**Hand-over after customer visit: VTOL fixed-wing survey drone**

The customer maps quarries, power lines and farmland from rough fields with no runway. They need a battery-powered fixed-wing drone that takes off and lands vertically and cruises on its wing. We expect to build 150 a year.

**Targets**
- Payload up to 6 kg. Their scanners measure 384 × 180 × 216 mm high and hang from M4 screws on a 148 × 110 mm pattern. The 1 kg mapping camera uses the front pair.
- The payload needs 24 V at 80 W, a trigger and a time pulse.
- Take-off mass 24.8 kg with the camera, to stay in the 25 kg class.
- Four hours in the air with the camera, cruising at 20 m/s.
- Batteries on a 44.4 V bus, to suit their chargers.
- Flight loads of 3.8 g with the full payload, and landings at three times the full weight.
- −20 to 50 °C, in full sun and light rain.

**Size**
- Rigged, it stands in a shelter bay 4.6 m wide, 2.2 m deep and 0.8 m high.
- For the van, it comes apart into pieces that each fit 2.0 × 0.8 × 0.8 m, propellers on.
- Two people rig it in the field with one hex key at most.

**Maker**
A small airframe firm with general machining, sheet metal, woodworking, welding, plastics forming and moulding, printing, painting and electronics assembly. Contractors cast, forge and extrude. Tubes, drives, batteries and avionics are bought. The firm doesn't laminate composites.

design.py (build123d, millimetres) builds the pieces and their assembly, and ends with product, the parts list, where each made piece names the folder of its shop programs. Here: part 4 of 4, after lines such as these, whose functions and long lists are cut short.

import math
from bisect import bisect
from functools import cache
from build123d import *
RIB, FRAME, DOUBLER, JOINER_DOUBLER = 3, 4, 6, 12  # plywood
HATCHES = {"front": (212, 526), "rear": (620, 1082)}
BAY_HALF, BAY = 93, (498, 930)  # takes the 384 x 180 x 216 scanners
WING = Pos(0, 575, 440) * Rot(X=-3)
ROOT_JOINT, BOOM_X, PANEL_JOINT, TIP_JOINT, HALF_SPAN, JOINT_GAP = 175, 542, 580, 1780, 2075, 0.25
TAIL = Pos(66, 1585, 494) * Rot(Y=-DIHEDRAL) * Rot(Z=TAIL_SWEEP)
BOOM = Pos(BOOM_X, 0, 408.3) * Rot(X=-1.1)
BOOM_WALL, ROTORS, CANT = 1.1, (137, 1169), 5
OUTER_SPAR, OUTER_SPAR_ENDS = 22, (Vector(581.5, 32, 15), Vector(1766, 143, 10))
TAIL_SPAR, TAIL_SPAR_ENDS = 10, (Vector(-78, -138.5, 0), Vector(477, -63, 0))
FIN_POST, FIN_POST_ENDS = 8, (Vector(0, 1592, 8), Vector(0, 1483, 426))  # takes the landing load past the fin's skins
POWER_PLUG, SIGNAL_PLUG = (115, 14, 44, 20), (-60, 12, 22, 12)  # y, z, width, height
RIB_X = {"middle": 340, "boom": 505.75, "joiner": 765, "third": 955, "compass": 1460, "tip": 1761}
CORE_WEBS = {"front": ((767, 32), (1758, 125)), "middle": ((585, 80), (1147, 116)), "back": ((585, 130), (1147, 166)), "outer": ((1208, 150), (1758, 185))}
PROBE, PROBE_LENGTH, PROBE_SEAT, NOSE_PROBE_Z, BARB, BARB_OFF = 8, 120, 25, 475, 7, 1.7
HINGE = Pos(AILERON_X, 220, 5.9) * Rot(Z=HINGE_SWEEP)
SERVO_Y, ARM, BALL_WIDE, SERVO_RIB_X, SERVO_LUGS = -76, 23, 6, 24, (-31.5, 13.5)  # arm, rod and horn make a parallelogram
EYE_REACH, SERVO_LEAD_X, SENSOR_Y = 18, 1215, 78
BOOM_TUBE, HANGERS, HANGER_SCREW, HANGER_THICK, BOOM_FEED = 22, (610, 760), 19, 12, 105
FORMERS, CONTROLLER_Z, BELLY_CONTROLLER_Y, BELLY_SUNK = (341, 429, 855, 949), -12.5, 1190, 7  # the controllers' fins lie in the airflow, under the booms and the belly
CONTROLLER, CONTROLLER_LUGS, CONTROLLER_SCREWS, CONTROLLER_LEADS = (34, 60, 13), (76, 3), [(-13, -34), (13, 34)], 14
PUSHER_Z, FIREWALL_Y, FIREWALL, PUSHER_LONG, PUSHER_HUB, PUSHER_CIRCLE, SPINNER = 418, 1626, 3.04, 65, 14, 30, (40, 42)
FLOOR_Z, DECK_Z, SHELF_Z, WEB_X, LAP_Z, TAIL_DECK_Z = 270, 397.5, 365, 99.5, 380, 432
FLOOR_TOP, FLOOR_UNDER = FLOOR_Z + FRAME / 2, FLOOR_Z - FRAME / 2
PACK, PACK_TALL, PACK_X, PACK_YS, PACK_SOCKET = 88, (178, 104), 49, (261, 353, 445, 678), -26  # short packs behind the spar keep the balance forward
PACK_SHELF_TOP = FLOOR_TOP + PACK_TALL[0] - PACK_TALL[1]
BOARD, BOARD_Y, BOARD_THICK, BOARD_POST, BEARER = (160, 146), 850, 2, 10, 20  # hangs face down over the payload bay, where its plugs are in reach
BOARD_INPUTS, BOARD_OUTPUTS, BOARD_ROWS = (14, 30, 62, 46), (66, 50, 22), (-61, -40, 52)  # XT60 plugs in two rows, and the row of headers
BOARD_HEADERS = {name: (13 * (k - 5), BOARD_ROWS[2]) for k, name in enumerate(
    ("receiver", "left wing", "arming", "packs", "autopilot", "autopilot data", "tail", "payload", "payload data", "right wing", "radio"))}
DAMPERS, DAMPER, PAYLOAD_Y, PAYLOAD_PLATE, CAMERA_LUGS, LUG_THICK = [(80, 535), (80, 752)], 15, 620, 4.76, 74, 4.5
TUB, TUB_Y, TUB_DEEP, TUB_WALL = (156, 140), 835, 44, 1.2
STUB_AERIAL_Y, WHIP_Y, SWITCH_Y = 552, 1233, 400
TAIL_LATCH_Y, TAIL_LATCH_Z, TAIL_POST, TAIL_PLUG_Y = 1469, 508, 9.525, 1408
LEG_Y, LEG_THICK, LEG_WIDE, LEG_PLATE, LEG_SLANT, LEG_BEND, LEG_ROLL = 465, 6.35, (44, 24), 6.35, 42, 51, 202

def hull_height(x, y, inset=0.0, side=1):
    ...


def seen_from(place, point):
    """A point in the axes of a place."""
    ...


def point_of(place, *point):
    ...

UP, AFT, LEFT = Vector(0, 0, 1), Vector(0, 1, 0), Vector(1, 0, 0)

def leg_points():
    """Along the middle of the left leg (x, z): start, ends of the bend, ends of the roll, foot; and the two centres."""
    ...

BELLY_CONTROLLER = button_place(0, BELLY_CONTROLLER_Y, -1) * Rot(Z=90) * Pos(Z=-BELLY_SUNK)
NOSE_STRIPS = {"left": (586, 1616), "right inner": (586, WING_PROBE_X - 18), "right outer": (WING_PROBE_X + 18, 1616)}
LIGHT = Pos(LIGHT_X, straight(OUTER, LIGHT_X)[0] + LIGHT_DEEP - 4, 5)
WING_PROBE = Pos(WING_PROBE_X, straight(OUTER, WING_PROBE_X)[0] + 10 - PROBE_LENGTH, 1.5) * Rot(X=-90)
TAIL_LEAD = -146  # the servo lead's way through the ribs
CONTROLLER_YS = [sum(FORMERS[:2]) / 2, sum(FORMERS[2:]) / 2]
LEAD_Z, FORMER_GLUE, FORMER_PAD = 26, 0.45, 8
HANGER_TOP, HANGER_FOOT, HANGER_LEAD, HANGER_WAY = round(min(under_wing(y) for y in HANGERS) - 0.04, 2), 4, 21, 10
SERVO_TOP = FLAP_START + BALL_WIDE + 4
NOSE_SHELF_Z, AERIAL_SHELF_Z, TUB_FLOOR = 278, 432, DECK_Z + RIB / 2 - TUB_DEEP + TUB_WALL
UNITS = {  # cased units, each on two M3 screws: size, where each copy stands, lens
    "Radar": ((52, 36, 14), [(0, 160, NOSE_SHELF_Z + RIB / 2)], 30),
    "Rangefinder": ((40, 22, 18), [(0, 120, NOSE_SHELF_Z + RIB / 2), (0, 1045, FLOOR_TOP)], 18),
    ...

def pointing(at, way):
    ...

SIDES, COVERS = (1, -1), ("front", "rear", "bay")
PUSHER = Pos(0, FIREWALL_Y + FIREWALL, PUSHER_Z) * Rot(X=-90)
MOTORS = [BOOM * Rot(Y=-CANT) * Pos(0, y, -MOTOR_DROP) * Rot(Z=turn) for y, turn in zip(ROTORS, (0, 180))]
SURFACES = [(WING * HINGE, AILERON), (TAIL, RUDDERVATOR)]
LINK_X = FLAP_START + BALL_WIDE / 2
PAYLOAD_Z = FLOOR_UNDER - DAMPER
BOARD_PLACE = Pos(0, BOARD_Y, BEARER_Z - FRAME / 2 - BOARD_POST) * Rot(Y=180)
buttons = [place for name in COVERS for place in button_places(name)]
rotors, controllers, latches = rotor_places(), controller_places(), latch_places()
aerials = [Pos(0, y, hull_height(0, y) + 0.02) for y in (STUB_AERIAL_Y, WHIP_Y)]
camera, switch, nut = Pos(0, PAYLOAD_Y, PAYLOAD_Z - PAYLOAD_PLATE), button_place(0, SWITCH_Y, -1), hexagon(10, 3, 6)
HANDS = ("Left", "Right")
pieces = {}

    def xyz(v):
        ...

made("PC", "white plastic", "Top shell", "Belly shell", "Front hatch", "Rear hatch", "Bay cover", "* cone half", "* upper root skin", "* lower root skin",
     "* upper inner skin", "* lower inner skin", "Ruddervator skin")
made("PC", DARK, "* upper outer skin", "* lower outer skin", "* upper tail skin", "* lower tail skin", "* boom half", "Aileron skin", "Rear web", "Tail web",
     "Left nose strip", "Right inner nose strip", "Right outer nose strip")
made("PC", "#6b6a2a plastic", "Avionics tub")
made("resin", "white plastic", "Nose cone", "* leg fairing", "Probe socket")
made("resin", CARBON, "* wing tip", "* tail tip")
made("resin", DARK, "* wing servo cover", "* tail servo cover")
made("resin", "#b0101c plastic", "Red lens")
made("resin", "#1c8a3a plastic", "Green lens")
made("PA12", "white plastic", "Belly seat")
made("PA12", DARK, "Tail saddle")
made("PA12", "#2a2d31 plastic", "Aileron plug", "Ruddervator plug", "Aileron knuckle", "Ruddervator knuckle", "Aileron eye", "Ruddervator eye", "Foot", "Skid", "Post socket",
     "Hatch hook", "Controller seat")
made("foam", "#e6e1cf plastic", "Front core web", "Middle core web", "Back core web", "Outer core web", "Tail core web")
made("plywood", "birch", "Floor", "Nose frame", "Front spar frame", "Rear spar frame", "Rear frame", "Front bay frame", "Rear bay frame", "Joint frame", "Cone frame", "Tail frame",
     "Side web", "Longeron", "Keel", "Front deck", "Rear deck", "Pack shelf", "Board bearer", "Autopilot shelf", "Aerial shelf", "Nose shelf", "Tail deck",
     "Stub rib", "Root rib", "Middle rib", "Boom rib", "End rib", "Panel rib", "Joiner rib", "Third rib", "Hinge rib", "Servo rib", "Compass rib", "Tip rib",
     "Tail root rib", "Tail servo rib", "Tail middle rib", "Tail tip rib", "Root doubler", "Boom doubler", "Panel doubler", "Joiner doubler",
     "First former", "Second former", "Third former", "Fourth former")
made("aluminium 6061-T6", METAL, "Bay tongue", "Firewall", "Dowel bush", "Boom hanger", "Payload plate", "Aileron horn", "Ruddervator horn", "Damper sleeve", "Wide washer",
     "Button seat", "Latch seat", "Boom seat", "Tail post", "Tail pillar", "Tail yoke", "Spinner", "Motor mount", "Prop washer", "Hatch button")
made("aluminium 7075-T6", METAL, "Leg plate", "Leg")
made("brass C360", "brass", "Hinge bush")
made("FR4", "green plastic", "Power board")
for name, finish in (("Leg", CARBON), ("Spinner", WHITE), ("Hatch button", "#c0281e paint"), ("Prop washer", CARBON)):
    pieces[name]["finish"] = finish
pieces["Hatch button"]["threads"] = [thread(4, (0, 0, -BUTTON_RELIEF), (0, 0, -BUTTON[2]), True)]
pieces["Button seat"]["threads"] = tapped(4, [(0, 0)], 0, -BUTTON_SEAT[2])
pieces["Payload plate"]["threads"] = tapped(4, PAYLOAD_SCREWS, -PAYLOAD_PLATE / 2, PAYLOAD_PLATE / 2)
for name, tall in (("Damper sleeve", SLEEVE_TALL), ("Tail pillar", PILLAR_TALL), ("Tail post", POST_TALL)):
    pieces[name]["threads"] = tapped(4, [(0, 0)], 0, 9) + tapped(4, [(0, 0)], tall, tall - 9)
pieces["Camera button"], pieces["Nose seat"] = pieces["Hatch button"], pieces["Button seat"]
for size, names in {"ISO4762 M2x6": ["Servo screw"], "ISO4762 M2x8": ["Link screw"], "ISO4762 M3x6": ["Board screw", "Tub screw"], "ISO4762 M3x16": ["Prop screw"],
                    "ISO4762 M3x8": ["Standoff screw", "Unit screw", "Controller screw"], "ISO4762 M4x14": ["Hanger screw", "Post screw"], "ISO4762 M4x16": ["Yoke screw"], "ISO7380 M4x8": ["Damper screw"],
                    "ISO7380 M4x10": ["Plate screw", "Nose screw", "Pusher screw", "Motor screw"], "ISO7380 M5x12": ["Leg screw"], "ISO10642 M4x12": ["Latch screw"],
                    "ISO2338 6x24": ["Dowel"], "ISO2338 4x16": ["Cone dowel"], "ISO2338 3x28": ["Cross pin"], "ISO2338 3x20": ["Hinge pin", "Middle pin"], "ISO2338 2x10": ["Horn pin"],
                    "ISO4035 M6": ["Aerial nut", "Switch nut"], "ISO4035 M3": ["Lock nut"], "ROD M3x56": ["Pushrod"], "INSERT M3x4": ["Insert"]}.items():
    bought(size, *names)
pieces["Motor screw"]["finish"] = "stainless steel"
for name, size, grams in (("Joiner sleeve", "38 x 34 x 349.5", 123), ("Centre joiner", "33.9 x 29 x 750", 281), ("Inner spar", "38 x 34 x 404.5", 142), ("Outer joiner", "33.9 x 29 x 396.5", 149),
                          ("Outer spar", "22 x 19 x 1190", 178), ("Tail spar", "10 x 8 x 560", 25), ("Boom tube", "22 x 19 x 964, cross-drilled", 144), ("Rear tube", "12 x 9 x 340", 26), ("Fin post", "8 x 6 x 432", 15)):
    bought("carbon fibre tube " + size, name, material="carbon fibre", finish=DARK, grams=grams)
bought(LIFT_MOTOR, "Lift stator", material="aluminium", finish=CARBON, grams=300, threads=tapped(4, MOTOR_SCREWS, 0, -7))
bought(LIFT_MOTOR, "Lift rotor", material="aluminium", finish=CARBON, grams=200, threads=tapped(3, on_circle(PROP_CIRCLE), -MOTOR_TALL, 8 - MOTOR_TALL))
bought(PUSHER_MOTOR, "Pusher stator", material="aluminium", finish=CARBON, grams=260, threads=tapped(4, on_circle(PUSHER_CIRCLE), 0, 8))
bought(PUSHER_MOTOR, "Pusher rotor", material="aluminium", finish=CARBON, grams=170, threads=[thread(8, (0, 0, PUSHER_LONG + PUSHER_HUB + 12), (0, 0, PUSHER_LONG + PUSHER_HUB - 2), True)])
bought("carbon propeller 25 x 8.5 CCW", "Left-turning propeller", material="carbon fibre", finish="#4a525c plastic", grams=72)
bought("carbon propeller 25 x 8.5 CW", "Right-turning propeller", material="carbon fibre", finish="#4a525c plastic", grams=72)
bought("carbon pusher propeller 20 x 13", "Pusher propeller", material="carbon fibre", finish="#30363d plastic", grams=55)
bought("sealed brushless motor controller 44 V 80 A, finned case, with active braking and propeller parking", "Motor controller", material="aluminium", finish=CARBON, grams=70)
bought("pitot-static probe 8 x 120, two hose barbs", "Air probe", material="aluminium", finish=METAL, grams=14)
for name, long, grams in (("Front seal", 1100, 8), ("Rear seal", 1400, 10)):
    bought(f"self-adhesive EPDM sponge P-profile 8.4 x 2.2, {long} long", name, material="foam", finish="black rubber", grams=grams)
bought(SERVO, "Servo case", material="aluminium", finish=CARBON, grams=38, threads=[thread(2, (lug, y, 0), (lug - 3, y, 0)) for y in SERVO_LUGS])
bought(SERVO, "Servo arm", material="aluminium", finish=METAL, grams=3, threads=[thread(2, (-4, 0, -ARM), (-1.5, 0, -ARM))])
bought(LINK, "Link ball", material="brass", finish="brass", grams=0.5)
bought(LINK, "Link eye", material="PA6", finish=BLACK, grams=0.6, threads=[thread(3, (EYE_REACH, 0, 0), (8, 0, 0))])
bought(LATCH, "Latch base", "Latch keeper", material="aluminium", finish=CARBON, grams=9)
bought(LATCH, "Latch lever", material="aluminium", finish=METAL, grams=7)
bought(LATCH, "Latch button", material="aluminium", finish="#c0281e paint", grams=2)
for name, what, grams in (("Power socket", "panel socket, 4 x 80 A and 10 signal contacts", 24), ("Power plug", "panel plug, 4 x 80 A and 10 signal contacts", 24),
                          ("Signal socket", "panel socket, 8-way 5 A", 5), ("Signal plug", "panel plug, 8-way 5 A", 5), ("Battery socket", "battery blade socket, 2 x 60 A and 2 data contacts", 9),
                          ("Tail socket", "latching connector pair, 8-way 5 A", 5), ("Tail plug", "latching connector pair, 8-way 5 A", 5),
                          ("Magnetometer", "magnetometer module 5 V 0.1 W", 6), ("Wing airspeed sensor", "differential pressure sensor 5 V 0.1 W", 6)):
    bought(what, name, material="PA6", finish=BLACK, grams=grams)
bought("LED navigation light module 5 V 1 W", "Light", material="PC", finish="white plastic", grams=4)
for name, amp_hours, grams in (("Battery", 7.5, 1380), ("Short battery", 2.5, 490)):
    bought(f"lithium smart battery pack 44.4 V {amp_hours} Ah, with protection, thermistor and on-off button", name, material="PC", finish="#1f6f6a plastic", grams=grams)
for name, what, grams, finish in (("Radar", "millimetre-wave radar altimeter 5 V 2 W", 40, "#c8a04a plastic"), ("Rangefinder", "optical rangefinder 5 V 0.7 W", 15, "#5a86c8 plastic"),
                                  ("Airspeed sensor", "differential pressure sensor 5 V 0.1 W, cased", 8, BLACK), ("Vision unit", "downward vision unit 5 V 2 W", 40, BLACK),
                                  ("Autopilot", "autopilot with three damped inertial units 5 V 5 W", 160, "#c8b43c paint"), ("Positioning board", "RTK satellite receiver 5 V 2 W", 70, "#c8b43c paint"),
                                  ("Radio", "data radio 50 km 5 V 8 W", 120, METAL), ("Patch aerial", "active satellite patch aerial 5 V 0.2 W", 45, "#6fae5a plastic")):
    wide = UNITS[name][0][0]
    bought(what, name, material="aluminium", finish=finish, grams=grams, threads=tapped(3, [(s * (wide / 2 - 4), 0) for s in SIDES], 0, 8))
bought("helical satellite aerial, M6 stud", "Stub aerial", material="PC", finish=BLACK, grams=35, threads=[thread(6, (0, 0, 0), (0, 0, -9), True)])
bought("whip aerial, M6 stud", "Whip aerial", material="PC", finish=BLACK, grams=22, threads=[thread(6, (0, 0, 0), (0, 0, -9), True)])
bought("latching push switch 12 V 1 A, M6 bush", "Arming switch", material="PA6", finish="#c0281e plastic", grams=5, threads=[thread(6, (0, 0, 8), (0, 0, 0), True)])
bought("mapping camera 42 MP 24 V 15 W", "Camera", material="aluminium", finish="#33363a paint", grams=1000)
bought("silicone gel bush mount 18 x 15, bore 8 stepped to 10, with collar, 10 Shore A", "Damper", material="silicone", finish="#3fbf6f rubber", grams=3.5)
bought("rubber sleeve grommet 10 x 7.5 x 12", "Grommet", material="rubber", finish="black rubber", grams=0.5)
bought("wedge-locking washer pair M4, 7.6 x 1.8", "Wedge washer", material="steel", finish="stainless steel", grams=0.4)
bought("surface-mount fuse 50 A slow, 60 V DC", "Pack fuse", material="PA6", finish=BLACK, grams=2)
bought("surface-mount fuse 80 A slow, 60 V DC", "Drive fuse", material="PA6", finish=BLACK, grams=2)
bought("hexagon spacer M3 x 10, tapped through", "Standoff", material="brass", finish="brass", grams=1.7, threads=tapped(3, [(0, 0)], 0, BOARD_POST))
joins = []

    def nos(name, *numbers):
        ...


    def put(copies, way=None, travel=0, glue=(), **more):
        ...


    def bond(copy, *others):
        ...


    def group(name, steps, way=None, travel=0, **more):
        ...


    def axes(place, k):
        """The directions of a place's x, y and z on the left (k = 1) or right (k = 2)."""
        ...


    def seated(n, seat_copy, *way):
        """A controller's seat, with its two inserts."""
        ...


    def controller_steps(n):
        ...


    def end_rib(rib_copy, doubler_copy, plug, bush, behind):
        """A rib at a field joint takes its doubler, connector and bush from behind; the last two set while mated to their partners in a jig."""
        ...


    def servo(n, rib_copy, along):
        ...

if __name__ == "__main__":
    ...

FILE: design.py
    def surface(n, name, k, x, y, z, web):
        """A control surface, slid onto its inner bearing; the eye of its middle hinge then sets on the web."""
        skins, plugs, horn, knuckle, eye = nos(name + " skin", k + 2, k), nos(name + " plug", k, k + 2), f"{name} horn-{k}", f"{name} knuckle-{k}", f"{name} eye-{k}"
        bond(f"Hinge pin-{n}", plugs[0])
        bond(f"Hinge pin-{n + 4}", plugs[1])
        bond(knuckle, skins[0])
        bond(eye, web)
        steps = [put(skins[0]), put(plugs, z, 30, skins[:1]), *group(f"knuckle {n}", [put(knuckle), put(eye, -y, 30), put(f"Middle pin-{n}", x, 30, [knuckle])], z, 30),
                 put(skins[1], z, 30, [skins[0], *plugs, knuckle]), put(horn, -x, 30, plugs[:1]), put(f"Horn pin-{n}", -x, 30, [horn, plugs[0]]),
                 put(f"Hinge pin-{n}", -x, 30), put(f"Hinge pin-{n + 4}", x, 30)]
        return group(f"surface {n}", steps, x, 700)

    def link(n, x, y, z):
        steps = [put(f"Pushrod-{n}"), put(f"Lock nut-{n}", y, 30), put(f"Lock nut-{n + 4}", -y, 30),
                 put([f"Link eye-{n}", f"Link ball-{n}"], y, 30), put([f"Link eye-{n + 4}", f"Link ball-{n + 4}"], -y, 30)]
        return [*group(f"link {n}", steps, -z, 40), put(f"Link screw-{n}", x, 20), put(f"Link screw-{n + 4}", -x, 20)]

    def boom_steps(k):
        x, y, z = axes(BOOM, k)
        tube_copy, halves = f"Boom tube-{k}", [f"{hand} boom half-{k}" for hand in (HANDS[::-1] if k == 1 else HANDS)]
        formers = [f"{name} former-{k}" for name in ("First", "Second", "Third", "Fourth")]
        steps = [put(tube_copy)]
        for n, way, (inner, outer) in ((k, -y, formers[1::-1]), (k + 2, y, formers[2:])):
            side, _, up = axes(MOTORS[0], k)
            bond(f"Controller seat-{n}", tube_copy)
            bond(f"Motor mount-{n}", tube_copy)
            joins.append([f"Grommet-{n}", f"Boom hanger-{n}", "press"])
            motor = [put(f"Motor mount-{n}"), put([f"Lift stator-{n}", f"Lift rotor-{n}"], -up, 30), put(nos("Motor screw", *range(n, 17, 4)), up, 40)]
            steps += [put(f"Boom hanger-{n}", way, 500, [tube_copy]), put(f"Cross pin-{n}", side, 40, [f"Boom hanger-{n}"]), put(f"Grommet-{n}", way, 30),
                      put(inner, way, 300, [tube_copy]), put(outer, way, 220, [tube_copy]), *seated(n, f"Controller seat-{n}", -z, 30),
                      *group(f"motor {n}", motor, way, 80), put(f"Cross pin-{n + 4}", side, 40, [f"Motor mount-{n}"])]
        for former_copy in formers:
            bond(former_copy, halves[0])
        return [put(halves[0], x, 120), *group(f"boom {k}", steps, x, 140), put(nos("Hanger screw", *range(k, 9, 2)), -z, 90), put(halves[1], x, 120, [halves[0], *formers]),
                *controller_steps(k), *controller_steps(k + 2)]

    def inner_wing(k):
        (x, _, z), hand, spar_copy = axes(WING, k), HANDS[k - 1], f"Inner spar-{k}"
        ribs = [f"Root rib-{k}", f"Middle rib-{k}", f"Boom rib-{k}", f"End rib-{k}"]
        doublers = [f"Root doubler-{k + 2}", *nos("Boom doubler", k, k + 2)]
        bond(spar_copy, ribs[0], ribs[3], *doublers)
        return [put(spar_copy), put(ribs[1], x, 260, [spar_copy]), put(ribs[2], x, 100, [spar_copy]), put(doublers[1], x, 100, ribs[2:3]),
                *group(f"root end {k}", end_rib(ribs[0], doublers[0], f"Power plug-{k}", k + 2, x), -x, 40), *group(f"outer end {k}", end_rib(ribs[3], doublers[2], f"Signal socket-{k}", k + 4, -x), x, 40),
                put(f"Dowel-{k}", -x, 30, [f"Dowel bush-{k + 2}"]), put(f"Latch seat-{k + 4}", z, 30, [ribs[0], doublers[0]]), put(f"Latch seat-{k + 2}", z, 30, [ribs[3], doublers[2]]),
                put(nos("Boom seat", k, k + 2), -axes(BOOM, k)[2], 40, [*ribs[2:], *doublers[1:]]), put(hand + " lower inner skin", -z, 60, [*ribs, *nos("Boom seat", k, k + 2)]),
                put(hand + " upper inner skin", z, 60, [*ribs, hand + " lower inner skin"]), *boom_steps(k)]

    def outer_wing(k):
        (x, y, z), (u, v, _), hand, spar_copy = axes(WING, k), axes(WING * HINGE, k), HANDS[k - 1], f"Outer spar-{k}"
        run = axes(WING * pointing(OUTER_SPAR_ENDS[0], OUTER_SPAR_ENDS[1] - OUTER_SPAR_ENDS[0]), k)[2]
        ribs = [f"{name} rib-{k}" for name in ("Panel", "Joiner", "Third", "Hinge", "Servo", "Compass", "Tip")]
        lens, tip_copy, lower = ("Red lens-1", "Green lens-1")[k - 1], hand + " wing tip-1", hand + " lower outer skin-1"
        doublers, cores = [f"Panel doubler-{k}", f"Joiner doubler-{k}"], [f"{name.capitalize()} core web-{k}" for name in CORE_WEBS]
        strips = [f"{name.capitalize()} nose strip-1" for name in NOSE_STRIPS if name.startswith(hand.lower())]
        bond(spar_copy, ribs[0], *doublers)
        bond(lens, lower)
        for core, crossed in zip(cores, (ribs[2:6], ribs[1:3], ribs[1:3], ribs[5:6])):
            bond(core, *crossed)
        nose = [put(nos("Magnetometer", 1, 2), z, 30, ribs[5:6])] if k == 1 else [put("Wing airspeed sensor", z, 30, ribs[5:6])]
        probe_steps = [put("Probe socket", z, 40, [lower])] if k == 2 else []
        return [put(spar_copy), put(ribs[3], -run, 600), put(ribs[2], -run, 400), put(ribs[1], -run, 220), put(doublers[1], -run, 220),
                *group(f"panel end {k}", end_rib(ribs[0], doublers[0], f"Signal plug-{k}", k + 6, x), -run, 40),
                put(f"Outer joiner-{k}", -x, 220, [ribs[0], *doublers]), put(f"Dowel-{k + 2}", -x, 30, [f"Dowel bush-{k + 6}"]), put(f"Latch seat-{k + 6}", z, 30, [ribs[0], doublers[0]]),
                *group(f"servo {k}", servo(k, ribs[4], u), run, 650), put(ribs[5], run, 330), put(ribs[6], run, 30), put(cores, z, 60), *nose,
                put(f"Rear web-{k}", v, 90, ribs[3:]), put(f"Hinge bush-{k}", u, 30, ribs[3:4]), *surface(k, "Aileron", k, u, v, z, f"Rear web-{k}"),
                *group(f"wing tip {k}", [put(tip_copy), put(f"Hinge bush-{k + 4}", -u, 30, [tip_copy])], u, 40),
                put(lower, -z - y * 0.3, 60, [*ribs, *cores, tip_copy, f"Rear web-{k}"]), *group(f"light {k}", [put(lens), put(f"Light-{k}", y, 30, [lens])], z, 40), *probe_steps,
                put(strips, z, 40, [lower]), put(hand + " upper outer skin", z, 60, [*ribs, *cores, *strips, tip_copy, lens, lower, f"Rear web-{k}"]),
                put(hand + " wing servo cover", -z, 40, [lower]), *link(k, u, v, z)]

    def tail_panel(k):
        (x, y, z), hand, spar_copy, n = axes(TAIL, k), HANDS[k - 1], f"Tail spar-{k}", k + 2
        run = axes(TAIL * pointing(TAIL_SPAR_ENDS[0], TAIL_SPAR_ENDS[1] - TAIL_SPAR_ENDS[0]), k)[2]
        ribs, tip_copy, lower = [f"Tail {name} rib-{k}" for name in ("root", "servo", "middle", "tip")], hand + " tail tip-1", hand + " lower tail skin-1"
        web, core = f"Tail web-{k}", f"Tail core web-{k}"
        return [put(spar_copy, run, 100, ["Tail yoke", "Tail saddle"]), put(ribs[0], run, 500, ["Tail saddle", spar_copy]),
                *group(f"servo {n}", servo(n, ribs[1], x), run, 500), put(ribs[2], run, 250), put(ribs[3], run, 30), put(core, z, 40, ribs[2:3]), put(web, y, 70, ribs),
                put(f"Hinge bush-{n}", x, 30, ["Tail saddle"]),
                *surface(n, "Ruddervator", k, x, y, z, web), *group(f"tail tip {k}", [put(tip_copy), put(f"Hinge bush-{n + 4}", -x, 30, [tip_copy])], x, 40),
                put(lower, -z - y * 0.3, 50, [*ribs, core, tip_copy, web]), put(hand + " upper tail skin", z, 50, [*ribs, core, tip_copy, lower, web]),
                put(hand + " tail servo cover", -z, 40, [lower]), *link(n, x, y, z)]

    def root_steps(k):
        (x, _, z), hand, rib_copy = axes(WING, k), HANDS[k - 1], f"Stub rib-{k}"
        doubler_copy = f"Root doubler-{k}"
        bond(rib_copy, hand + " lower root skin-1")
        bond("Joiner sleeve-1", rib_copy, doubler_copy)
        bond("Rear tube-1", f"Dowel bush-{k}")
        return [put(hand + " lower root skin", x, 90), *group(f"root {k}", end_rib(rib_copy, doubler_copy, f"Power socket-{k}", k, -x), x, 40), put(f"Latch seat-{k}", z, 40, [rib_copy, doubler_copy]),
                put(hand + " upper root skin", z, 90, [rib_copy, hand + " lower root skin"])]

    def leg_steps(k):
        s, centre, fairing = SIDES[k - 1], leg_points()[1][1], HANDS[k - 1] + " leg fairing-1"
        swing = {"at": xyz((s * centre.X, LEG_Y, centre.Y)), "axis": [0, s, 0], "angle": 90 - LEG_SLANT}
        bond(fairing, "Belly shell-1")
        return group(f"leg {k}", [put(f"Leg-{k}"), put(fairing, -UP, 160, turn=swing), put(f"Foot-{k}", -UP, 30, [f"Leg-{k}"])], LEFT * s, 160)

    def hatch_steps(n, name):
        hatch, y, side = ("Bay cover-1", BAY[1], -1) if name == "bay" else (name.capitalize() + " hatch-1", HATCHES[name][0], 1)
        tilt = {"at": xyz((0, y, hull_height(0, y, 0, side))), "axis": [1, 0, 0], "angle": 10 if name == "bay" else 2}
        slope = hull_height(0, y + 10 * side, 0, side) - hull_height(0, y, 0, side)
        return group(name + " hatch", [put(hatch), put("Bay tongue" if name == "bay" else f"Hatch hook-{n}", -UP * side, 60, [hatch])], path=[xyz((0, 10 * side, slope)), [0, 0, 120 * side]], turn=tilt)

    webs, frames = nos("Side web", 1, 2), ["Nose frame-1", "Front spar frame-1", "Rear spar frame-1", "Rear frame-1"]
    longerons, four = nos("Longeron", 1, 2), (1, 2, 3, 4)
    for copy in ("Autopilot shelf-1", "Aerial shelf-1", "Pack shelf-1", *nos("Board bearer", 1, 2)):
        bond(copy, *webs)
    bond("Belly shell-1", "Floor-1", "Front bay frame-1", "Rear bay frame-1", "Belly seat-1", *frames, *longerons)
    bond("Avionics tub-1", "Rear deck-1")
    bond("Nose shelf-1", "Nose frame-1")
    bond("Cone frame-1", "Joint frame-1")
    bond("Firewall-1", "Tail deck-1")
    bond("Keel-1", "Front deck-1")
    bond("Tail socket-1", "Tail deck-1")
    batteries = nos("Battery", *range(1, 7)) + nos("Short battery", 1, 2)
    joins += [[pack, "Rear deck-1" if n > 5 else "Front deck-1", "snap"] for n, pack in enumerate(batteries)]
    cone_bonds, down_fin = ["Cone frame", "Tail frame", "Tail deck", "Firewall", "Skid"], (FIN_POST_ENDS[0] - FIN_POST_ENDS[1]).normalized()
    order = [
        put("Floor"), put(["Leg plate", "Front bay frame", "Rear bay frame", *nos("Battery socket", *range(1, 7))], -UP, 40, ["Floor"]),
        put(nos("Damper", *four), UP, 30), put(nos("Damper", 5, 6, 7, 8), -UP, 90), put(nos("Damper sleeve", *four), UP, 50), put(nos("Wide washer", *four), UP, 30), put(nos("Damper screw", *four), UP, 30),
        put("Payload plate", -UP, 80), put(nos("Plate screw", *four), -UP, 80), put(["Vision unit", "Rangefinder-2"], UP, 30), put(nos("Unit screw", 7, 8, 9, 10), -UP, 90),
        put(webs, UP, 50, ["Floor"]), put(frames[1:3], UP, 240, ["Floor", *webs]), put(frames[0], -AFT, 30, ["Floor", *webs]), put(frames[3], AFT, 30, ["Floor", *webs]),
        put("Keel", UP, 240, ["Floor", *frames[:2]]), put(longerons[0], LEFT, 80, frames[1:]), put(longerons[1], -LEFT, 80, frames[1:]),
        *(step for n in (1, 2) for step in group(f"bearer {n}", [put(f"Board bearer-{n}"), put(nos("Standoff", n, n + 2, n + 4), -UP, 20), put(nos("Standoff screw", n, n + 2, n + 4), UP, 20)], UP, 180)),
        *group("autopilot", [put("Autopilot shelf"), put("Autopilot", UP, 30), put(nos("Unit screw", 11, 12), -UP, 20)], UP, 160),
        *group("pack shelf", [put("Pack shelf"), put(nos("Battery socket", 7, 8), -UP, 30, ["Pack shelf"])], UP, 180),
        put(["Front deck", "Rear deck"], UP, 120, webs),
        *group("avionics", [put("Avionics tub"), put(["Positioning board", "Radio"], UP, 60), put(nos("Tub screw", 1, 2, 3, 4), -UP, 20)], UP, 160),
        *group("patch aerial", [put("Aerial shelf"), put("Patch aerial", UP, 30), put(nos("Unit screw", 13, 14), -UP, 20)], UP, 90),
        *group("nose sensors", [put("Nose shelf"), put(["Radar", "Rangefinder-1", "Airspeed sensor"], UP, 30), put(nos("Unit screw", *range(1, 7)), -UP, 20)], -AFT, 30),
        put(nos("Button seat", 1, 2), -AFT, 30, frames[1:2]), put(nos("Button seat", 3, 4), -AFT, 30, frames[3:]),
        put(nos("Button seat", 5, 6), -UP, 40, ["Front bay frame"]),
        *group("belly", [put("Belly shell"), put("Arming switch", -Plane(switch).z_dir, 200), put("Switch nut", Plane(switch).z_dir, 30), *seated(5, "Belly seat-1", UP, 160)], -UP, 220),
        put("Joint frame", UP, 220, ["Belly shell", *longerons]), *controller_steps(5),
        *group("top shell", [put("Top shell"), put(["Stub aerial", "Whip aerial"], UP, 30), put(nos("Aerial nut", 1, 2), -UP, 140), put(["Front seal", "Rear seal"], -UP, 140, ["Top shell"])], UP, 160),
        *group("nose", [put("Nose cone"), put(nos("Nose seat", 1, 2), AFT, 30, ["Nose cone"])], -AFT, 140), put(nos("Nose screw", 1, 2), AFT, 30),
        put(["Joiner sleeve", "Rear tube"], LEFT, 360, webs), *root_steps(1), *root_steps(2), *leg_steps(1), *leg_steps(2), put(nos("Leg screw", 1, 2, 3, 4), UP, 260),
        *group("tail cone", [
            put("Tail deck"), put("Cone frame", -AFT, 30, ["Tail deck"]), put(nos("Cone dowel", 1, 2), -AFT, 30, ["Cone frame"]), put("Tail frame", -UP, 100, ["Tail deck"]),
            put(nos("Wide washer", 5, 6, 7, 8), UP, 30), put([*nos("Tail pillar", 1, 2, 3), "Tail post"], UP, 30), put(nos("Wide washer", 9, 10, 11, 12), -UP, 80), put(nos("Post screw", *four), -UP, 80),
            put(["Tail socket"], -UP, 30), put("Tail plug", UP, 30),
            *group("pusher", [put("Firewall"), put(["Pusher stator", "Pusher rotor"], AFT, 30), put(nos("Pusher screw", 1, 2, 3, 4), -AFT, 30)], AFT, 40),
            put("Post socket", -UP, 80, ["Tail deck", "Tail frame"]), put("Fin post", down_fin, 30, ["Post socket"]), put("Skid", down_fin, 40, ["Fin post"]),
            put("Left cone half", LEFT, 120, cone_bonds), put("Right cone half", -LEFT, 120, [*cone_bonds, "Left cone half"])], AFT, 40),
        put("Centre joiner", LEFT, 580),
        *group("left inner wing", inner_wing(1), LEFT, 220), *group("right inner wing", inner_wing(2), -LEFT, 220),
        *group("left outer wing", outer_wing(1), LEFT, 240), *group("right outer wing", outer_wing(2), -LEFT, 240),
        *group("tail", [put("Tail saddle"), put("Tail yoke", -UP, 90, ["Tail saddle"]), put("Latch seat-9", UP, 30, ["Tail saddle"]), *tail_panel(1), *tail_panel(2)], UP, 220),
        put(nos("Wedge washer", 1, 2, 3), UP, 60), put(nos("Yoke screw", 1, 2, 3), UP, 60),
        *(step for n, at in enumerate(latches, 1) for up in [Plane(at).z_dir]
          for step in (put([f"Latch {name}-{n}" for name in ("base", "keeper", "lever", "button")], up, 30), put(nos("Latch screw", 2 * n - 1, 2 * n), up, 30))),
        put("Air probe-1", -AFT, 60, ["Nose cone"]), put("Air probe-2", -Plane(WING).y_dir, 60, ["Probe socket"]),
        *(step for n, (at, name) in enumerate(zip(rotors, ("Left-turning propeller-1", "Right-turning propeller-1", "Right-turning propeller-2", "Left-turning propeller-2")), 1)
          for down in [-Plane(at).z_dir] for step in (put(name, down, 40), put(f"Prop washer-{n}", down, 40), put(nos("Prop screw", *range(n, 17, 4)), down, 40))),
        put("Pusher propeller", AFT, 50), put("Spinner", AFT, 40),
        *group("power board", [put("Power board"), put(nos("Pack fuse", *range(1, 9)) + nos("Drive fuse", *range(1, 6)), -UP, 20, ["Power board"])], -UP, 160),
        put(nos("Board screw", *range(1, 7)), -UP, 160), put("Camera", -UP, 100), put(nos("Camera button", 1, 2), -UP, 80), put(batteries, UP, 250),
        *(step for n, name in enumerate(COVERS, 1) for step in hatch_steps(n, name)),
        *(put(f"Hatch button-{n}", Plane(at).z_dir, 30) for n, at in enumerate(buttons, 1))]
    bond("Top shell-1", "Belly shell-1", "Joint frame-1", *frames, *longerons)

    # ------------------------------------------------------------ axes

    bodies, joints, loops, drives = {"airframe": ["Floor-1"]}, [], [], []

    def hinge(name, on, moves, copies, at, axis, **more):
        bodies[moves] = copies
        joints.append({"name": name, "type": "hinge", "on": on, "moves": moves, "at": xyz(at), "axis": [round(c, 6) for c in axis], **more})

    LIFT = {"front left rotor": ("Left-turning propeller-1", 1), "front right rotor": ("Right-turning propeller-1", -1),
            "rear left rotor": ("Right-turning propeller-2", -1), "rear right rotor": ("Left-turning propeller-2", 1)}
    for n, (at, (name, (blades, _))) in enumerate(zip(rotors, LIFT.items()), 1):
        hinge(name, "airframe", name, [f"Lift rotor-{n}", blades, f"Prop washer-{n}", *nos("Prop screw", *range(n, 17, 4))], point_of(at, 0, 0, -15), Plane(at).z_dir)
        drives.append({"joint": name, "by": [f"Lift stator-{n}", f"Lift rotor-{n}"], "rated": 2.75, "peak": 4.4, "speed": 6000 * 6})
    hinge("pusher", "airframe", "pusher", ["Pusher rotor-1", "Pusher propeller-1", "Spinner-1"], point_of(PUSHER, 0, 0, 30), AFT)
    drives.append({"joint": "pusher", "by": ["Pusher stator-1", "Pusher rotor-1"], "rated": 1.4, "peak": 2.8, "speed": 6500 * 6})
    for n, (place, kind, travel, k) in enumerate([(SURFACES[i][0], kind, travel, k) for i, (kind, travel) in enumerate((("Aileron", 20), ("Ruddervator", 25))) for k in (1, 2)], 1):
        name, axis, swing = f"{HANDS[k - 1]} {kind}".lower(), axes(place, k)[0] * SIDES[k - 1], {"range": [-travel, travel]}
        spot = lambda *p: (lambda v: Vector(v.X * SIDES[k - 1], v.Y, v.Z))(point_of(place, *p))
        flap = [*nos(kind + " skin", k, k + 2), *nos(kind + " plug", k, k + 2), f"{kind} horn-{k}", f"{kind} knuckle-{k}", *nos("Hinge pin", n, n + 4),
                f"Middle pin-{n}", f"Horn pin-{n}", f"Link ball-{n}", f"Link screw-{n}"]
        hinge(name + " servo", "airframe", name + " arm", [f"Servo arm-{n}", f"Link ball-{n + 4}", f"Link screw-{n + 4}"], spot(SERVO_TOP + 3, SERVO_Y, 0), axis, **swing)
        hinge(name + " link", name + " arm", name + " rod", [f"Pushrod-{n}", *nos("Link eye", n, n + 4), *nos("Lock nut", n, n + 4)], spot(LINK_X, SERVO_Y, -ARM), axis, **swing)
        hinge(name, "airframe", name, flap, spot(-1, 0, 0), axis, **swing)
        loops.append({"between": [name + " rod", name], "at": xyz(spot(LINK_X, 0, -ARM)), "axis": [round(c, 6) for c in axis]})
        drives.append({"joint": name + " servo", "by": [f"Servo case-{n}", f"Servo arm-{n}"], "rated": 1, "peak": 2, "speed": 400})

    # ------------------------------------------------------------ wiring
    # Thin-wall ETFE wire. Each pair or bundle is drawn as one line, without its end plugs
    # 44.4 V bus: eight packs in parallel, each with its own protection, on 14 AWG pairs to the power board; 122 A in hover with the payload, 270 A for seconds.
    #   On the board, a 50 A fuse guards each pack's pair and an 80 A fuse each controller's.
    #   Five 12 AWG pairs, each sleeved with the CAN pair and the enable wire, feed the 80 A controllers; three 12 AWG phase leads, with the index sensor's, go on to each motor.
    #   The packs report charge and temperature on a CAN pair of their own, from socket to socket and on to the autopilot.
    # Four 8 V 5 A servo rails, each from its own converter and fused at 3 A: through the wing and tail signal leads to one servo each, with the CAN pair.
    # 5 V 5 A autopilot rail, from two 5.4 V converters through diodes, 2.2 A drawn: autopilot, and from it radar, rangefinders, nose airspeed sensor and vision unit.
    # 5 V 5 A auxiliary rail, 2.5 A drawn, a fuse on each branch: radio; receiver; left wing's light and magnetometers; right wing's light and airspeed sensor.
    # 24 V 4 A payload rail: to the camera. Its data lead brings the trigger and a serial line from the autopilot and the receiver's time pulse, and takes the shutter's mark back.
    # The arming switch closes the enable wire of all five controllers: open, it stops every motor. They brake electrically, and park the lift propellers by the index sensor.
    cables = []

    def lead(d, finish, *corners, sides=(1,)):
        """A cable along straight runs, rounded at each corner."""
        for s in sides:
            points = [Vector(p.X * s, p.Y, p.Z) for p in map(Vector, corners)]
            runs = [b - a for a, b in zip(points, points[1:])]
            stops = [(points[0], runs[0])]
            for corner, before, after in zip(points[1:], runs, runs[1:]):
                back = min(max(3.3 * d * math.tan(math.radians(before.get_angle(after)) / 2), 2 * d), before.length * (0.98 if corner == points[1] else 0.49),
                           after.length * (0.98 if corner == points[-2] else 0.49))
                stops += [(corner - before.normalized() * back, before), (corner + after.normalized() * back, after)]
            cables.append({"d": d, "finish": finish, "through": [["airframe", xyz(p), xyz(way.normalized())] for p, way in (*stops, (points[-1], runs[-1]))]})

    def inside(place, *points):
        return [point_of(place, *p) for p in points]

    def header(name, level):
        """Down from a plug of the power board."""
        x, y, z = point_of(BOARD_PLACE, *BOARD_HEADERS[name], BOARD_THICK + 7)
        return (x, y, z), (x, y, level)

    def top_of(name, dx=0, dy=0, copy=0, rise=0):
        (x, y, z), tall = UNITS[name][1][copy], UNITS[name][0][2]
        return (x + dx, y + dy, rise or z + tall + 25), (x + dx, y + dy, z + tall)

    def seen(place, *points):
        return [seen_from(WING, p) for p in inside(place, *points)]

    POWER, PHASES, SIGNAL, HOSE = "#b5281e rubber", "#1e50b5 rubber", "black rubber", "white rubber"
    plug_z, plug_y, (input_y, output_y, _) = BOARD_PLACE.position.Z - BOARD_THICK - 10, POWER_PLUG[0], (BOARD_Y + y for y in BOARD_ROWS)
    socket_x, plug_x = ROOT_JOINT - JOINT_GAP - 12, ROOT_JOINT + JOINT_GAP + 12
    socket_ys, slot_y, under, over = [y + PACK_SOCKET for y in PACK_YS], 536, 246, 292  # the slot in the floor, and the lanes under and over it
    for x, y in zip(BOARD_INPUTS, socket_ys):
        front = [(PACK_X, y, FLOOR_UNDER - 10), (PACK_X, y + 12, under), (x, y + 60, under), (x, slot_y, under), (x, slot_y, over)]
        rear = [(PACK_X, y + 7, PACK_SHELF_TOP - 11), (x, 690, PACK_SHELF_TOP - 11), (x, 720, over)]
        lead(5, POWER, *(rear if y > slot_y else front), (x, input_y, over), (x, input_y, plug_z), sides=SIDES)
    lead(2, SIGNAL, *header("packs", 300), (22, 800, 300), (22, 720, 300), (22, 690, 335), (22, socket_ys[3] + 3, 335), (34, socket_ys[3] + 3, 335))
    lead(2, SIGNAL, (34, socket_ys[3] - 3, 335), (-34, socket_ys[3] - 3, 335))
    lead(2, SIGNAL, (38, socket_ys[3], PACK_SHELF_TOP - FRAME - 10), (38, socket_ys[3], over), (38, slot_y, over), (38, slot_y, under), (38, socket_ys[2], under), (38, socket_ys[2], FLOOR_UNDER - 10), sides=SIDES)
    for front, rear in zip(socket_ys, socket_ys[1:3]):
        lead(2, SIGNAL, (34, rear - 3, 261), (22, rear - 3, 261), (22, front + 3, 261), (34, front + 3, 261), sides=SIDES)
    outer_x, inner_x, pusher_x = BOARD_OUTPUTS
    for x, z, dy, d, finish, start in ((111, 342, 12, 6, POWER, [(outer_x, output_y, plug_z), (outer_x, output_y, 299), (111, output_y + 2, 299), (111, output_y + 2, 342)]),
                                       (118, 350, 0, 6, POWER, [(inner_x, output_y, plug_z), (inner_x, output_y, 299), (118, output_y + 34, 299), (118, output_y + 34, 350)]),
                                       (124, 358, -12, 4, SIGNAL, [*header("left wing", 303), (124, 862, 312), (124, 862, 358)])):
        socket = point_of(WING, socket_x, plug_y + dy, POWER_PLUG[1])
        lead(d, finish, *start, (x, socket.Y, z), (110, socket.Y, 437), (148, socket.Y, 438), socket, sides=SIDES)
    for dy, way, inner, outer, middle, y in ((0, -1, FORMERS[1], FORMERS[0], CONTROLLER_YS[0], ROTORS[0]), (12, 1, FORMERS[2], FORMERS[3], CONTROLLER_YS[1], ROTORS[1])):
        feed, hanger = seen_from(BOOM, point_of(WING, BOOM_X, BOOM_FEED, 0)).Y + 4 * way, HANGERS[way > 0]
        lead(6, POWER, *inside(WING, (plug_x, plug_y + dy, 14), (480, BOOM_FEED + 4 * way, 19), (BOOM_X, BOOM_FEED + 4 * way, 19)),
             *inside(BOOM, (0, feed, HANGER_LEAD), (0, hanger + 20 * way, HANGER_LEAD), (0, inner - 12 * way, LEAD_Z), *((CONTROLLER_LEADS, middle - 12 * way, z) for z in (LEAD_Z, CONTROLLER_Z))), sides=SIDES)
        lead(6, PHASES, *inside(BOOM, *((-CONTROLLER_LEADS, middle + 12 * way, z) for z in (CONTROLLER_Z, LEAD_Z)), (0, outer + 12 * way, LEAD_Z), (17, outer + 70 * way, 4),
                                (18, y - 80 * way, -3), (18, y - 34 * way, -3), (10, y - 14 * way, 2), (10, y, -12)), sides=SIDES)
    panel_in, panel_out, sensor_x = PANEL_JOINT - JOINT_GAP - 12, PANEL_JOINT + JOINT_GAP + 12, RIB_X["compass"] - RIB / 2 - 8
    lead(4, SIGNAL, *inside(WING, (plug_x, plug_y - 12, 14), (235, plug_y - 12, 14), (250, 24, 36.5), (258, -20, 36), (290, -60, 14), (panel_in, *SIGNAL_PLUG[:2])), sides=SIDES)
    for dy, ends in ((5, [(1200, 48, 14), (SERVO_LEAD_X - 2, 68, 25), (SERVO_LEAD_X + 4, 108, 26), *seen(WING * HINGE, (80, SERVO_Y - 8, 4), (SERVO_TOP + 30, SERVO_Y - 8, 0))]),
                     (-5, [(1440, 52, 9), (1480, 52, 9), (1610, 100, 9), *seen(WING * LIGHT, (0, 28, 0), (0, 8, 0))]),
                     (0, [(1400, SENSOR_Y - 7, 13), (sensor_x, SENSOR_Y - 7, 13)])):
        lead(2.5, SIGNAL, *inside(WING, (panel_out, SIGNAL_PLUG[0] + dy, 12), (640, SIGNAL_PLUG[0] + dy, 12), (RIB_X["joiner"], -44 + dy, 11), (RIB_X["third"], 5 + dy, 12), (1120, 36 + dy, 12), (1180, 36 + dy, 12), *ends), sides=SIDES)
    magnetometer_link = [(sensor_x, SENSOR_Y + 7), (sensor_x - 15, SENSOR_Y + 7), (sensor_x - 15, SENSOR_Y - 21)]  # on through the rib's window to the second one
    lead(2.5, SIGNAL, *inside(WING, *((x, y, 8) for x, y in magnetometer_link), *((2 * RIB_X["compass"] - x, y, 8) for x, y in magnetometer_link[::-1])))
    for s in SIDES:  # the pitot hose and the static hose of each probe
        lead(3, HOSE, *inside(WING * WING_PROBE, (0, s * BARB_OFF, PROBE_LENGTH + BARB), (0, s * BARB_OFF, PROBE_LENGTH + 38 + 2 * s)),
             *inside(WING, (1410, SENSOR_Y + 4 + 3 * s, 8), (sensor_x, SENSOR_Y + 4 + 3 * s, 8)), sides=(-1,))
        lead(3, HOSE, (0, PROBE_LENGTH + BARB, NOSE_PROBE_Z + s * BARB_OFF), (0, 139 + 2 * s, NOSE_PROBE_Z + s * BARB_OFF), (0, 139 + 2 * s, 380), *top_of("Airspeed sensor", 5 + 3 * s))
    for name, s in (("autopilot", 1), ("autopilot data", -1)):
        y, z, half = UNITS["Autopilot"][1][0][1], SHELF_Z + 17, UNITS["Autopilot"][0][0] / 2
        lead(4, SIGNAL, *header(name, 282), (6 * s, 640, 282), (75 * s, y, 282), (75 * s, y, z), (half * s, y, z))
    for z, dx, name in ((414, 0, "Airspeed sensor"), (420, 10, "Radar"), (426, -10, "Rangefinder")):
        lead(3, SIGNAL, *top_of("Autopilot", dx, -22, rise=z)[::-1], (0, 505, z), (0, 195, z), *top_of(name, -8, rise=345))
    for z, dx, name, copy, bend in ((414, 20, "Positioning board", 0, ()), (420, -20, "Radio", 0, ()), (424, 8, "Vision unit", 0, [(12, 965, 420)]), (408, -8, "Rangefinder", 1, [(-12, 975, 426), (-12, 985, 380)])):
        lead(3, SIGNAL, *top_of("Autopilot", dx, 14, rise=z)[::-1], (0, 630, z), (0, 730, z), *bend, *top_of(name, 0, 0 if bend else -20, copy, 340 if bend else z))
    lead(3, SIGNAL, *header("receiver", 310), (90, 895, 310), (90, TUB_Y + 52, 343), (36, TUB_Y + 52, 343), (36, TUB_Y + 52, 368), (36, TUB_Y + 37, 368), sides=SIDES)  # and the radio's
    for name in ("payload", "payload data"):
        top, low = header(name, 228)
        lead(4, SIGNAL, top, low, (low[0], PAYLOAD_Y + 66, low[2]))
    lead(3, SIGNAL, *header("tail", 306), (-13, 960, 320), (-8, 1078, 344), (-8, 1300, 388), (0, TAIL_PLUG_Y, 395), (0, TAIL_PLUG_Y, TAIL_DECK_Z - 11))
    lead(3, SIGNAL, *header("arming", 279), (46, slot_y, 279), (46, slot_y, under), (44, 485, 244), *inside(switch, (0, 0, -42), (0, 0, -16)))
    lead(6, POWER, (-pusher_x, output_y, plug_z), (-pusher_x, output_y, 296), (-19.5, 925, 296), (-30, 1000, 330), (-20, 1100, 330), *inside(BELLY_CONTROLLER, (0, CONTROLLER_LEADS, -45), (0, CONTROLLER_LEADS, 0)))
    lead(6, PHASES, *inside(BELLY_CONTROLLER, (0, -CONTROLLER_LEADS, 0), (0, -CONTROLLER_LEADS, -50)), (20, 1300, 385), (24, 1470, 398), (26, 1595, 415), (26, FIREWALL_Y + FIREWALL, 415))
    tail_loop = [(x, TAIL_PLUG_Y - ahead, 456) for x, ahead in ((4, 0), (4, 50), (30, 50), (30, 8))]  # slack, so that a hand reaches the plug under the lifted tail
    lead(2.5, SIGNAL, (4, TAIL_PLUG_Y, TAIL_DECK_Z + 13), *tail_loop, (24, 1420, 486),
         *inside(TAIL, (-50, TAIL_LEAD, 0), (42, TAIL_LEAD, 0), (56, -130, 7.6), (62, -106, 7.6), (66, SERVO_Y - 8, 0), (SERVO_TOP + 30, SERVO_Y - 8, 0)), sides=SIDES)
    lead(3, SIGNAL, (0, STUB_AERIAL_Y, aerials[0].position.Z - 9), (0, STUB_AERIAL_Y, 482), (0, 600, 482), (0, 615, 460), (0, 740, 460), *top_of("Positioning board", rise=460))
    lead(3, SIGNAL, (10, UNITS["Patch aerial"][1][0][1] - 26, AERIAL_SHELF_Z + 7), *top_of("Positioning board", 0, 20, rise=AERIAL_SHELF_Z + 7))
    lead(3, SIGNAL, (0, WHIP_Y, aerials[1].position.Z - 9), (0, WHIP_Y, 408), (-36, 1060, 408), *top_of("Radio", 0, 20, rise=408))

    def spin(turns):
        return {name: 360 * turns * way for name, (_, way) in LIFT.items()}

    def steer(roll, pitch):
        return {"left aileron servo": 20 * roll, "right aileron servo": -20 * roll, "left ruddervator servo": 25 * pitch, "right ruddervator servo": 25 * pitch}

    # With the 6 kg payload the aircraft weighs 33.3 kg: each lift rotor gives 82 N in hover and 141 N at most, 1.7 times the weight. The weight lies between the rotors,
    # at 35% of the wing's mean chord and 12% of that chord ahead of the neutral point. Spars and joiners take 3.8 g.
    product = {
        "name": "VTOL fixed-wing survey drone", "yearly": 150, "balances": True, "pieces": pieces, "bodies": bodies, "joins": joins, "joints": joints, "loops": loops,
        "drives": drives, "cables": cables, "order": order,
        "tools": [{"on": "Payload plate-1", "at": [0, PAYLOAD_Y, PAYLOAD_Z - PAYLOAD_PLATE], "payload_kg": 6}],
        "show": [{"move": spin(4), "seconds": 2, "steady": True},  # climbs on the rotors
                 {"move": {**spin(7.25), "pusher": 1080}, "seconds": 1.5, "steady": True},  # the pusher takes over, and the rotors park along the booms
                 {"move": {"pusher": 2160, **steer(1, 1)}, "seconds": 1, "steady": True},  # banks on the wing
                 {"move": {"pusher": 3240, **steer(-1, -1)}, "seconds": 1, "steady": True},
                 {"move": {**spin(9), "pusher": 3600, **steer(0, 0)}, "seconds": 1, "steady": True}],  # lands
        "spec": {"size": [2 * HALF_SPAN, 1750, 700], "grams": 24800, "volts": 44.4, "run_hours": 4,
                 "loads": [{"on": "Payload plate-1", "newtons": 224, "way": [0, 0, -1]},  # the 6 kg payload at 3.8 g
                           *({"on": copy, "newtons": 141, "way": [0, 0, 1]} for copy in nos("Motor mount", 1, 2, 3, 4))]}}
